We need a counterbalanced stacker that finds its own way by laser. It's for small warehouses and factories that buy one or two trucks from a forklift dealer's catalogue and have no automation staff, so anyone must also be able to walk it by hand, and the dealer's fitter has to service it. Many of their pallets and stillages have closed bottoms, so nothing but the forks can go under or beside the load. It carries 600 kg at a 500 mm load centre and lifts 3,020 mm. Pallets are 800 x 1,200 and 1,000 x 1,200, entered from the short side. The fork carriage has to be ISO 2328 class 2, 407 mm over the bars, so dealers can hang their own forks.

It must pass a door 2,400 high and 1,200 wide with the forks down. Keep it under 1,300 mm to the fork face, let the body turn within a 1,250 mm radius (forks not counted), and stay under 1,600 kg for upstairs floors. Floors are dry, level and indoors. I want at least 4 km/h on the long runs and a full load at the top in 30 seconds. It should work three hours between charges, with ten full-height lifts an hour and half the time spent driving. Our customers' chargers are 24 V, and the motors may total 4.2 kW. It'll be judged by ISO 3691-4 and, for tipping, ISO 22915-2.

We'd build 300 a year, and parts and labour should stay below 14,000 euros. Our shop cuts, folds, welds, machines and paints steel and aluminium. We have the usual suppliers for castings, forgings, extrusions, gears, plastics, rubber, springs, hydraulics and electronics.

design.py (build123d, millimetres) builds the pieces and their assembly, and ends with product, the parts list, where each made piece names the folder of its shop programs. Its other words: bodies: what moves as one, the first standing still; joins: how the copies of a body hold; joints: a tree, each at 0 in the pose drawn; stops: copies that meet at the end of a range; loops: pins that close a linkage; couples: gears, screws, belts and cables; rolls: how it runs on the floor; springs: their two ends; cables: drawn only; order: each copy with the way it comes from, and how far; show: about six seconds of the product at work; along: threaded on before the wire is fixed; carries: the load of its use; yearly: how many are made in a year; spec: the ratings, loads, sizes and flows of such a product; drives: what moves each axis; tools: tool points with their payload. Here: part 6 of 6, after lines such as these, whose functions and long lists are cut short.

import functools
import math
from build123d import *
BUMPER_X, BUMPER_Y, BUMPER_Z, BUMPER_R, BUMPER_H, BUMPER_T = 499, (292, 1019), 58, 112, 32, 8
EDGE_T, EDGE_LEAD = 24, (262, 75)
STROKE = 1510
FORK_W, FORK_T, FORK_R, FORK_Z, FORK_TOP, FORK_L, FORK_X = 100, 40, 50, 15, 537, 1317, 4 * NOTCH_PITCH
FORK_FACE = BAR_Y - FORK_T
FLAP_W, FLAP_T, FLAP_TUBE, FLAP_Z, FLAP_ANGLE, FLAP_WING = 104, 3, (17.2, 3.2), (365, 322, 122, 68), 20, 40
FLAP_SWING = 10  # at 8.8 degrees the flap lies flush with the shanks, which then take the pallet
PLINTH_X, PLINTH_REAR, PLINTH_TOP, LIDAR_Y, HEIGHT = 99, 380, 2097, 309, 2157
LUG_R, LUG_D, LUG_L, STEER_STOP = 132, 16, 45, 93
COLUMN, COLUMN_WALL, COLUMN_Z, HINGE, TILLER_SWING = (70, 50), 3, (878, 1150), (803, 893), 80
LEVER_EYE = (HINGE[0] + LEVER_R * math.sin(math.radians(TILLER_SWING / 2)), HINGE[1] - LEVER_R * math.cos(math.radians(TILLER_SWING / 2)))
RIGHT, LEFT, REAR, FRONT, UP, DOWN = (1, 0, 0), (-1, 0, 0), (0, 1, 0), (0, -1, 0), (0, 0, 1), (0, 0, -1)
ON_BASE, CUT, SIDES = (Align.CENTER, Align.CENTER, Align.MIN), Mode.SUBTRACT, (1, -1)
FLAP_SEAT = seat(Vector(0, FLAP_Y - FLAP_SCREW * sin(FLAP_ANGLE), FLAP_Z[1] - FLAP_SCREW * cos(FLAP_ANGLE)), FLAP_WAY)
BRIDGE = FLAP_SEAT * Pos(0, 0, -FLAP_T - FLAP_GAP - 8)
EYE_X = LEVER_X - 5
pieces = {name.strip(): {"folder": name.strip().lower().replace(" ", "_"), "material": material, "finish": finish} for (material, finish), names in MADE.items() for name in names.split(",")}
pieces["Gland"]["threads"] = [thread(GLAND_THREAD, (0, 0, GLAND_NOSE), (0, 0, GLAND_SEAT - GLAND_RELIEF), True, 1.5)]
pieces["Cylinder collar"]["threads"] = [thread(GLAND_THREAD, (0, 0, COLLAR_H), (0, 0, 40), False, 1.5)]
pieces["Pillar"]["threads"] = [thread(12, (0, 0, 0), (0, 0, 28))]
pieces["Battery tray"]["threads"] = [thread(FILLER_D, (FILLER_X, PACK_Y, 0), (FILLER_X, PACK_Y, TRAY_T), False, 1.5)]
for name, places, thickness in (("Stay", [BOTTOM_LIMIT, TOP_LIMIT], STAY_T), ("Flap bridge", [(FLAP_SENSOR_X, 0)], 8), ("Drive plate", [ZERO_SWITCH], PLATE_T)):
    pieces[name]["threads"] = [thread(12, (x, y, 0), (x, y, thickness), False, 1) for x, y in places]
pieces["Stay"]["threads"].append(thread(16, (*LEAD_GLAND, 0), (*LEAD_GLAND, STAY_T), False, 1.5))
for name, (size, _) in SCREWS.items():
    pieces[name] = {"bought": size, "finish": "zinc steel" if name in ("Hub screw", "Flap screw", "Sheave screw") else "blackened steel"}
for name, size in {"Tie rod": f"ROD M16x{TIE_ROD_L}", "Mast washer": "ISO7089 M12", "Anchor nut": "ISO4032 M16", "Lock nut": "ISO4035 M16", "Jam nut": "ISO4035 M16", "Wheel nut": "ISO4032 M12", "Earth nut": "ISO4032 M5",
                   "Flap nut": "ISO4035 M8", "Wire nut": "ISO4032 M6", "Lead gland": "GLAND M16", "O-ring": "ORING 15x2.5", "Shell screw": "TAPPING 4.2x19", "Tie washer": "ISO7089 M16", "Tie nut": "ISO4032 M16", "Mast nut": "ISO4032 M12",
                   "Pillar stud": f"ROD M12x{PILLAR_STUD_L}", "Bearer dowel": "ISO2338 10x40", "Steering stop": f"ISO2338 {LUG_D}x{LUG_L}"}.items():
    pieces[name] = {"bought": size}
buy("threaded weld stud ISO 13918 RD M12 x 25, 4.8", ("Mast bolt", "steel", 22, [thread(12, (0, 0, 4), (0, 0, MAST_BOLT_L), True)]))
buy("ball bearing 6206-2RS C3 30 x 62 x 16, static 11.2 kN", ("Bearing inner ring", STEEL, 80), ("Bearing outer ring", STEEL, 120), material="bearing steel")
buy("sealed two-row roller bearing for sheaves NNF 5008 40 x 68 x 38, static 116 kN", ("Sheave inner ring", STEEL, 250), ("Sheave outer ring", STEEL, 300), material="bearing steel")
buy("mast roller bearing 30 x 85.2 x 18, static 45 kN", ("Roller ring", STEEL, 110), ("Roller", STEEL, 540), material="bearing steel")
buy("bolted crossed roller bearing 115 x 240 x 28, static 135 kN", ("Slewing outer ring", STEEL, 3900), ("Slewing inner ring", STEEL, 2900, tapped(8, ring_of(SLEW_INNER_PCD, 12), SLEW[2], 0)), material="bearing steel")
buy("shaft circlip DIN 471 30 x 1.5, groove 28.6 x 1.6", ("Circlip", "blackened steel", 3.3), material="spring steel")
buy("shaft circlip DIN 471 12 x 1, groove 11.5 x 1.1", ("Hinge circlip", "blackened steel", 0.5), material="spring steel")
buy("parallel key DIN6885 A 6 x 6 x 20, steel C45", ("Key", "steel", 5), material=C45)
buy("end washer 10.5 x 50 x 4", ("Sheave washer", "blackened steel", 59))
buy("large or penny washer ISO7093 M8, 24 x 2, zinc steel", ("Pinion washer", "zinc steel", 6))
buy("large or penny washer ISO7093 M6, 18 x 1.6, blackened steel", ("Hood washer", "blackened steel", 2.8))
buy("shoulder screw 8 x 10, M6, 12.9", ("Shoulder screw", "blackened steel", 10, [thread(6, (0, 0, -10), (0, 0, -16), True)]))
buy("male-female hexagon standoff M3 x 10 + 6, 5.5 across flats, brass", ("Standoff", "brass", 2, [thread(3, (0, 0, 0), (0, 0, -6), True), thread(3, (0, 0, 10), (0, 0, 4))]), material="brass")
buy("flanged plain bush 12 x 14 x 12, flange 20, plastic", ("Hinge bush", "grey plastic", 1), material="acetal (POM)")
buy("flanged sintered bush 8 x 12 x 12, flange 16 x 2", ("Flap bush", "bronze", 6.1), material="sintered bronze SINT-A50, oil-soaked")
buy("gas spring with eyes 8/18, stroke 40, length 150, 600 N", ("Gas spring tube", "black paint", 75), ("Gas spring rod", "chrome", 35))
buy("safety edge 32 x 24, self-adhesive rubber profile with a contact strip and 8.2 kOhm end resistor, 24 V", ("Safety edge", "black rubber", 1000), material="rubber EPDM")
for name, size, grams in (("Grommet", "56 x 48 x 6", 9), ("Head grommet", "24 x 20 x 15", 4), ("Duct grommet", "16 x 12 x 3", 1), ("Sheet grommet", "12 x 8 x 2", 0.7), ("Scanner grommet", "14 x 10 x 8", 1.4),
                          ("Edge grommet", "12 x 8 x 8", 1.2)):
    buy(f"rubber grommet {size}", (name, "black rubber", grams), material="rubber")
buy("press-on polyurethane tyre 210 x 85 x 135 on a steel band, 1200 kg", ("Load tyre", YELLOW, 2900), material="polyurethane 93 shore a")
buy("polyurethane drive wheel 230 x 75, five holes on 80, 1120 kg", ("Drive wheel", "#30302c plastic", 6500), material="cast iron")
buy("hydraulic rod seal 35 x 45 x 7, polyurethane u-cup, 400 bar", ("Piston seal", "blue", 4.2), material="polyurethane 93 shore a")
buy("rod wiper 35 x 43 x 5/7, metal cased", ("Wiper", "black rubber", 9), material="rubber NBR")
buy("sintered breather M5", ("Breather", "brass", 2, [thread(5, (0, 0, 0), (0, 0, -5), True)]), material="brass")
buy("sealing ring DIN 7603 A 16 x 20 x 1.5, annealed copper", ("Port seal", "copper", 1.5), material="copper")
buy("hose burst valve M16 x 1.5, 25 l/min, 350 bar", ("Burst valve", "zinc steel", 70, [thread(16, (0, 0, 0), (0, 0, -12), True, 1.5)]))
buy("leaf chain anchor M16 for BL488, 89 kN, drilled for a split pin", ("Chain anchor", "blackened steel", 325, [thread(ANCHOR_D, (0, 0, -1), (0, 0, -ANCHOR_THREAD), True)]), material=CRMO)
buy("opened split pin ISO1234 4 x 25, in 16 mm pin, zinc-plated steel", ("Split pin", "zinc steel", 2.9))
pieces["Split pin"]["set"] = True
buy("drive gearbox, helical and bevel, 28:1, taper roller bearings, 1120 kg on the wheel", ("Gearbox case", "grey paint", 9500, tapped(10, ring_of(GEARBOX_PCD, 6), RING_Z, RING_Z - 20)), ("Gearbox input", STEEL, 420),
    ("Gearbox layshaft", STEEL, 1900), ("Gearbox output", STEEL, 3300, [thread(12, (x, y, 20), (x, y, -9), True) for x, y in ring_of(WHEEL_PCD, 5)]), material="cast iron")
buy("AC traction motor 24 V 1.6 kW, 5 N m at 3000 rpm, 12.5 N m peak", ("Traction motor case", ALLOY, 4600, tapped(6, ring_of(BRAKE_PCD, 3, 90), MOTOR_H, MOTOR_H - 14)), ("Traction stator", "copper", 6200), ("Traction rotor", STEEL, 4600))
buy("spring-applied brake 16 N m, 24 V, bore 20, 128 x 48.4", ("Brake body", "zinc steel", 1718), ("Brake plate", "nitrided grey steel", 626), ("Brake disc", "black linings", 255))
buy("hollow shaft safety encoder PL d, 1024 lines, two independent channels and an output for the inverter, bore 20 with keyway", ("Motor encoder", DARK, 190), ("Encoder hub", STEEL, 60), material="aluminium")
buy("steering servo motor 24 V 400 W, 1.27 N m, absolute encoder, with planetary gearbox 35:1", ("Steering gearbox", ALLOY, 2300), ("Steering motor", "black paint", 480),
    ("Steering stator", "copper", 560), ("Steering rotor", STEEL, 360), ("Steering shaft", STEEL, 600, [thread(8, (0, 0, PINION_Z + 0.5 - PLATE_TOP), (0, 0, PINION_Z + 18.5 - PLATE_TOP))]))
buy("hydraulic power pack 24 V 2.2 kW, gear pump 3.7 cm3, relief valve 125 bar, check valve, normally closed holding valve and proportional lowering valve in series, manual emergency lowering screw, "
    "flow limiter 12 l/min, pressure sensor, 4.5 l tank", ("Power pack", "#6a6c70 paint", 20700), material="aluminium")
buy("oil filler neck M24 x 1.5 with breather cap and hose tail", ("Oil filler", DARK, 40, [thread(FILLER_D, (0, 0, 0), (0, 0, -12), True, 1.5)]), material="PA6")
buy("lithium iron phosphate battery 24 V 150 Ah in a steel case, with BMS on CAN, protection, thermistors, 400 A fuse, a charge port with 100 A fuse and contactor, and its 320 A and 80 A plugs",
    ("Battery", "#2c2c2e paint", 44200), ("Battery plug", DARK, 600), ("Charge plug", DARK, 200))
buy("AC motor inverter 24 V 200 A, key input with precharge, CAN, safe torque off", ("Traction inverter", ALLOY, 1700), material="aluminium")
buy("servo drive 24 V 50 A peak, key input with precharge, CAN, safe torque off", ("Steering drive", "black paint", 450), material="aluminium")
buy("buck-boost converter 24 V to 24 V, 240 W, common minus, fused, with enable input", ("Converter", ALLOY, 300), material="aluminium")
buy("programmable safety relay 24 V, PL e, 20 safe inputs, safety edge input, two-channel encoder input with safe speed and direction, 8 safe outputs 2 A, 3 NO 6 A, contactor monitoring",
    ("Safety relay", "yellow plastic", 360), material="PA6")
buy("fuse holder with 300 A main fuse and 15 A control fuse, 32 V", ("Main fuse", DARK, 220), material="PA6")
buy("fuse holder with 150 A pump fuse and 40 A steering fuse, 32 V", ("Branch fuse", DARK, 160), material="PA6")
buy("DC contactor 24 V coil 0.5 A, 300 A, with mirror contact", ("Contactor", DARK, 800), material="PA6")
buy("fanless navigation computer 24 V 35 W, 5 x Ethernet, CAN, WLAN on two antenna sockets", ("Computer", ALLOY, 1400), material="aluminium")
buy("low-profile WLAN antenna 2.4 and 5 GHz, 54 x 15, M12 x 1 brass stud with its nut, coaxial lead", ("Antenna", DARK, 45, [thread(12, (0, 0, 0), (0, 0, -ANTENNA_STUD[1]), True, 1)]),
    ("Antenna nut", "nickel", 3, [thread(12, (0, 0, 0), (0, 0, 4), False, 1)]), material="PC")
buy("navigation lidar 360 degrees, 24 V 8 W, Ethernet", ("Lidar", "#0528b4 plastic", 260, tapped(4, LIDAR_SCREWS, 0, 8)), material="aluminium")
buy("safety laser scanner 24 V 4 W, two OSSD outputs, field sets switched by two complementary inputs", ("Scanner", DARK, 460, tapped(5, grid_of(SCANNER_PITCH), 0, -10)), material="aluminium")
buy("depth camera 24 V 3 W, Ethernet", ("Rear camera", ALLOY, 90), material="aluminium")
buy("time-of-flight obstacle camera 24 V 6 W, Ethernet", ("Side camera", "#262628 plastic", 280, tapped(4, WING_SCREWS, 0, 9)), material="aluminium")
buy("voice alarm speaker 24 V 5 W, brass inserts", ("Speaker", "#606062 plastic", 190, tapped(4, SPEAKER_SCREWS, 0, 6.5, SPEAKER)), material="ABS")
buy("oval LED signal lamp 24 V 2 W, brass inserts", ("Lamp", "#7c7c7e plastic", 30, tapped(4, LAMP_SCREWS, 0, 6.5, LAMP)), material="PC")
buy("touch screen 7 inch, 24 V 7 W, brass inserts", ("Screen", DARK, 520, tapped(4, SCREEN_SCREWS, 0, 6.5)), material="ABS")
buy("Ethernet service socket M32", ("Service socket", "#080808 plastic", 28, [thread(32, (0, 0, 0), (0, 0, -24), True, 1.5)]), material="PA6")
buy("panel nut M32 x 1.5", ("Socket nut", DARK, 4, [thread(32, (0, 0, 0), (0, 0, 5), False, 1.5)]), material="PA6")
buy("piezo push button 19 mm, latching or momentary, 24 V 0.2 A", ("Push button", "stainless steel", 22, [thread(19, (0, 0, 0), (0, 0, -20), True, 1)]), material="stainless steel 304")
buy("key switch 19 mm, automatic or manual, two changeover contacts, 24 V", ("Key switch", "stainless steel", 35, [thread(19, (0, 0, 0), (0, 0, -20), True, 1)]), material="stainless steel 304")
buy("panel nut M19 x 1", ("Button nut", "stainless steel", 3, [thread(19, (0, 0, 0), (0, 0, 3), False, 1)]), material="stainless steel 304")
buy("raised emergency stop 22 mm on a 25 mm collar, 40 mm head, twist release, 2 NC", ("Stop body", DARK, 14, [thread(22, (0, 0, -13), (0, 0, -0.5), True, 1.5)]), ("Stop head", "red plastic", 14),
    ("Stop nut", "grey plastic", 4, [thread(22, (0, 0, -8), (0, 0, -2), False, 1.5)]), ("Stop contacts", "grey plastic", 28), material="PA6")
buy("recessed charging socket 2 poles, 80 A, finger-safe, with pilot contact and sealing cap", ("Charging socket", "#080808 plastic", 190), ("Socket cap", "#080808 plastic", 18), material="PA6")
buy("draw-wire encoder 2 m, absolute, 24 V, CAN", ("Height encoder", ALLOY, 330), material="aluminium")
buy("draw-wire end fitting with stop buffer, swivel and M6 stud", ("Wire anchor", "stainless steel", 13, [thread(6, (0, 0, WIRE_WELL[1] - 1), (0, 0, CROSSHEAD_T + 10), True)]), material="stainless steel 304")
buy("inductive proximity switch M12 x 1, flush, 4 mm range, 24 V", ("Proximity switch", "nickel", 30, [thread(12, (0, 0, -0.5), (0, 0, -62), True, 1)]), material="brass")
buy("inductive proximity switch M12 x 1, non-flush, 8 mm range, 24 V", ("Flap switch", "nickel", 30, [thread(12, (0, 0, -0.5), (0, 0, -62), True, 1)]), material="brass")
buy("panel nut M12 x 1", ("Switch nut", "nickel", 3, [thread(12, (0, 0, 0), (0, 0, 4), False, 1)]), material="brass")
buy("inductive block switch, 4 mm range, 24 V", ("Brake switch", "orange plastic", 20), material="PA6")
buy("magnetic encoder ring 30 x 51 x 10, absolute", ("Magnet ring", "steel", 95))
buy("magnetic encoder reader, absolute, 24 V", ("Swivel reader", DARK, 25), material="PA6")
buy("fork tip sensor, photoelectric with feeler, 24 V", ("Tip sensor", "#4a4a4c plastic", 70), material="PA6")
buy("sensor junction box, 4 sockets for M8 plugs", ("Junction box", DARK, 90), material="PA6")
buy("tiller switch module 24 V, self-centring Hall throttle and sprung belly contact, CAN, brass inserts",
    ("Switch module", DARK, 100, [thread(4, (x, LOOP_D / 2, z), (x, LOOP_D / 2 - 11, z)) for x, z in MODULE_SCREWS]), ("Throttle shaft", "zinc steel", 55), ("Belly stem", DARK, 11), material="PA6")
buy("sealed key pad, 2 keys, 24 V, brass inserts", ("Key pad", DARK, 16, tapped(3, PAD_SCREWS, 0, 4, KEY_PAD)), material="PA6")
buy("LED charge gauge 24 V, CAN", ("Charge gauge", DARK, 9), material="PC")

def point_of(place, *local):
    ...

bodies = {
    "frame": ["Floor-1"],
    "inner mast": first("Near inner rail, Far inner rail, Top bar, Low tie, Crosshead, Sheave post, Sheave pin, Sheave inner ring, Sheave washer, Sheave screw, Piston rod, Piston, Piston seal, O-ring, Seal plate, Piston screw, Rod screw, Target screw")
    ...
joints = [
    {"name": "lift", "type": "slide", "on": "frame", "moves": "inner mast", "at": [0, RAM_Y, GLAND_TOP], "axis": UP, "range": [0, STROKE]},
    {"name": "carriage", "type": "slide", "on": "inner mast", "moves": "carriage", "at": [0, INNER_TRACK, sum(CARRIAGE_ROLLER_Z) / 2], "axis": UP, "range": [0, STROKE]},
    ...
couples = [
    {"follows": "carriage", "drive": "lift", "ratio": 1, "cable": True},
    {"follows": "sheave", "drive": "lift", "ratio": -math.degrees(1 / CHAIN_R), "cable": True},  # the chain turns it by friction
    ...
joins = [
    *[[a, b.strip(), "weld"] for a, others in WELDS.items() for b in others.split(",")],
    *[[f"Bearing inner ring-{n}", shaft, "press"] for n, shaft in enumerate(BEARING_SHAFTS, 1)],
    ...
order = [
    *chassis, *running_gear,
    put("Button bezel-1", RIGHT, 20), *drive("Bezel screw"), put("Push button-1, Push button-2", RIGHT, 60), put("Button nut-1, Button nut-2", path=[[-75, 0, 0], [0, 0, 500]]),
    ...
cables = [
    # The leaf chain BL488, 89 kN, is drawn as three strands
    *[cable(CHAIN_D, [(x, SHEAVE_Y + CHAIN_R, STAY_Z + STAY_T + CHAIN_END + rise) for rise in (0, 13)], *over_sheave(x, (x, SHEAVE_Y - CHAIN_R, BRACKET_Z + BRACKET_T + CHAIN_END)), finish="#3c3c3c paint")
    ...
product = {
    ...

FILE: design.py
    "pieces": pieces,
    "bodies": bodies,
    "joins": joins,
    "joints": joints,
    "couples": couples,
    "loops": [{"between": ["spring rod", "tiller"], "at": [EYE_X, *LEVER_EYE], "axis": RIGHT}],
    "stops": [
        {"joint": "lift", "at": 0, "between": ["Seal plate-1", "Cylinder foot-1"]}, {"joint": "lift", "at": STROKE, "between": ["Piston-1", "Gland-1"]},
        {"joint": "flap", "at": 0, "between": ["Pallet flap-1", "Flap screw-1"]}, {"joint": "flap", "at": FLAP_SWING, "between": ["Pallet flap-1", "Lower bar-1"]},
        *[{"joint": "steering", "at": side * STEER_STOP, "between": ["Steering stop-1", f"Steering stop-{n}"]} for n, side in enumerate(SIDES, 2)],
        *[{"joint": "tiller swivel", "at": at, "between": ["Stop pin-1", "Swivel housing-1"]} for at in (-90, 90)],
        {"joint": "tiller hinge", "at": 0, "between": ["Column-1", "Upright stop-1"]}, {"joint": "tiller hinge", "at": TILLER_SWING, "between": ["Column-1", "Low stop-1"]},
    ],
    "springs": [{"copy": "Flap spring-1", "from": ["carriage", point_of(BRIDGE, 0, 0, 8)], "to": ["flap", point_of(FLAP_SEAT, 0, 0, -FLAP_T)]}],
    "rolls": {"along": FRONT, "wheels": [["near wheel", "Load tyre-1"], ["far wheel", "Load tyre-2"], ["traction", "Drive wheel-1"]], "driven_by": "traction"},

    "drives": [
        # The force is 120 bar on the 45 mm piston. The speed is the empty one, 11 l/min; laden, the pump's motor slows, and gives 64 mm/s
        # The board stops the lift when the pressure sensor reads over 516 kg, or over 660 kg if a 500 mm load centre has been entered for that load
        # It allows only creep speed with the forks over 500
        # The brake is the power pack's check valve with its shut holding and lowering valves
        {"joint": "lift", "by": ["Cylinder barrel-1", "Piston-1"], "rated": 19000, "peak": 19900, "speed": 115, "brake": True},
        # 1.27 N m x 35 x 123 / 20, less losses
        {"joint": "steering", "by": ["Steering stator-1", "Steering rotor-1"], "rated": 230, "peak": 460, "speed": 84},
        # 5 N m x 28, less losses; 4.5 km/h with the forks trailing
        {"joint": "traction", "by": ["Traction stator-1", "Traction rotor-1"], "rated": 133, "peak": 330, "speed": 622, "brake": True},
    ],
    "tools": [{"on": "Fork-1", "at": [0, FORK_FACE - 500, FORK_Z + FORK_T], "payload_kg": 600}],
    "carries": [{"on": ["Fork-1", "Fork-2"], "newtons": 5900}],
    "cables": cables,
    "order": order,
    "show": [
        {"move": {"traction": 300}, "seconds": 1.2},
        {"move": {"lift": STROKE}, "seconds": 2},
        {"move": {"lift": 100}, "seconds": 1.4},
        {"move": {"traction": 0}, "seconds": 1},
        {"move": {"steering": 70, "tiller swivel": 60, "tiller hinge": 55}, "seconds": 1},
        {"move": {"steering": 0, "tiller swivel": 0, "tiller hinge": 0, "lift": 0}, "seconds": 1},
    ],
    "spec": {"size": [2 * (BUMPER_X + EDGE_T), None, HEIGHT], "grams": 1410000, "volts": 24, "watts": 4200,
             "work": [{"drive": "lift", "by": "fluid", "out": "carriage", "travel": STROKE, "newtons": 5900, "rated": 19000}], "loads": [{"in": "Cylinder barrel-1", "bar": 125}]},
}
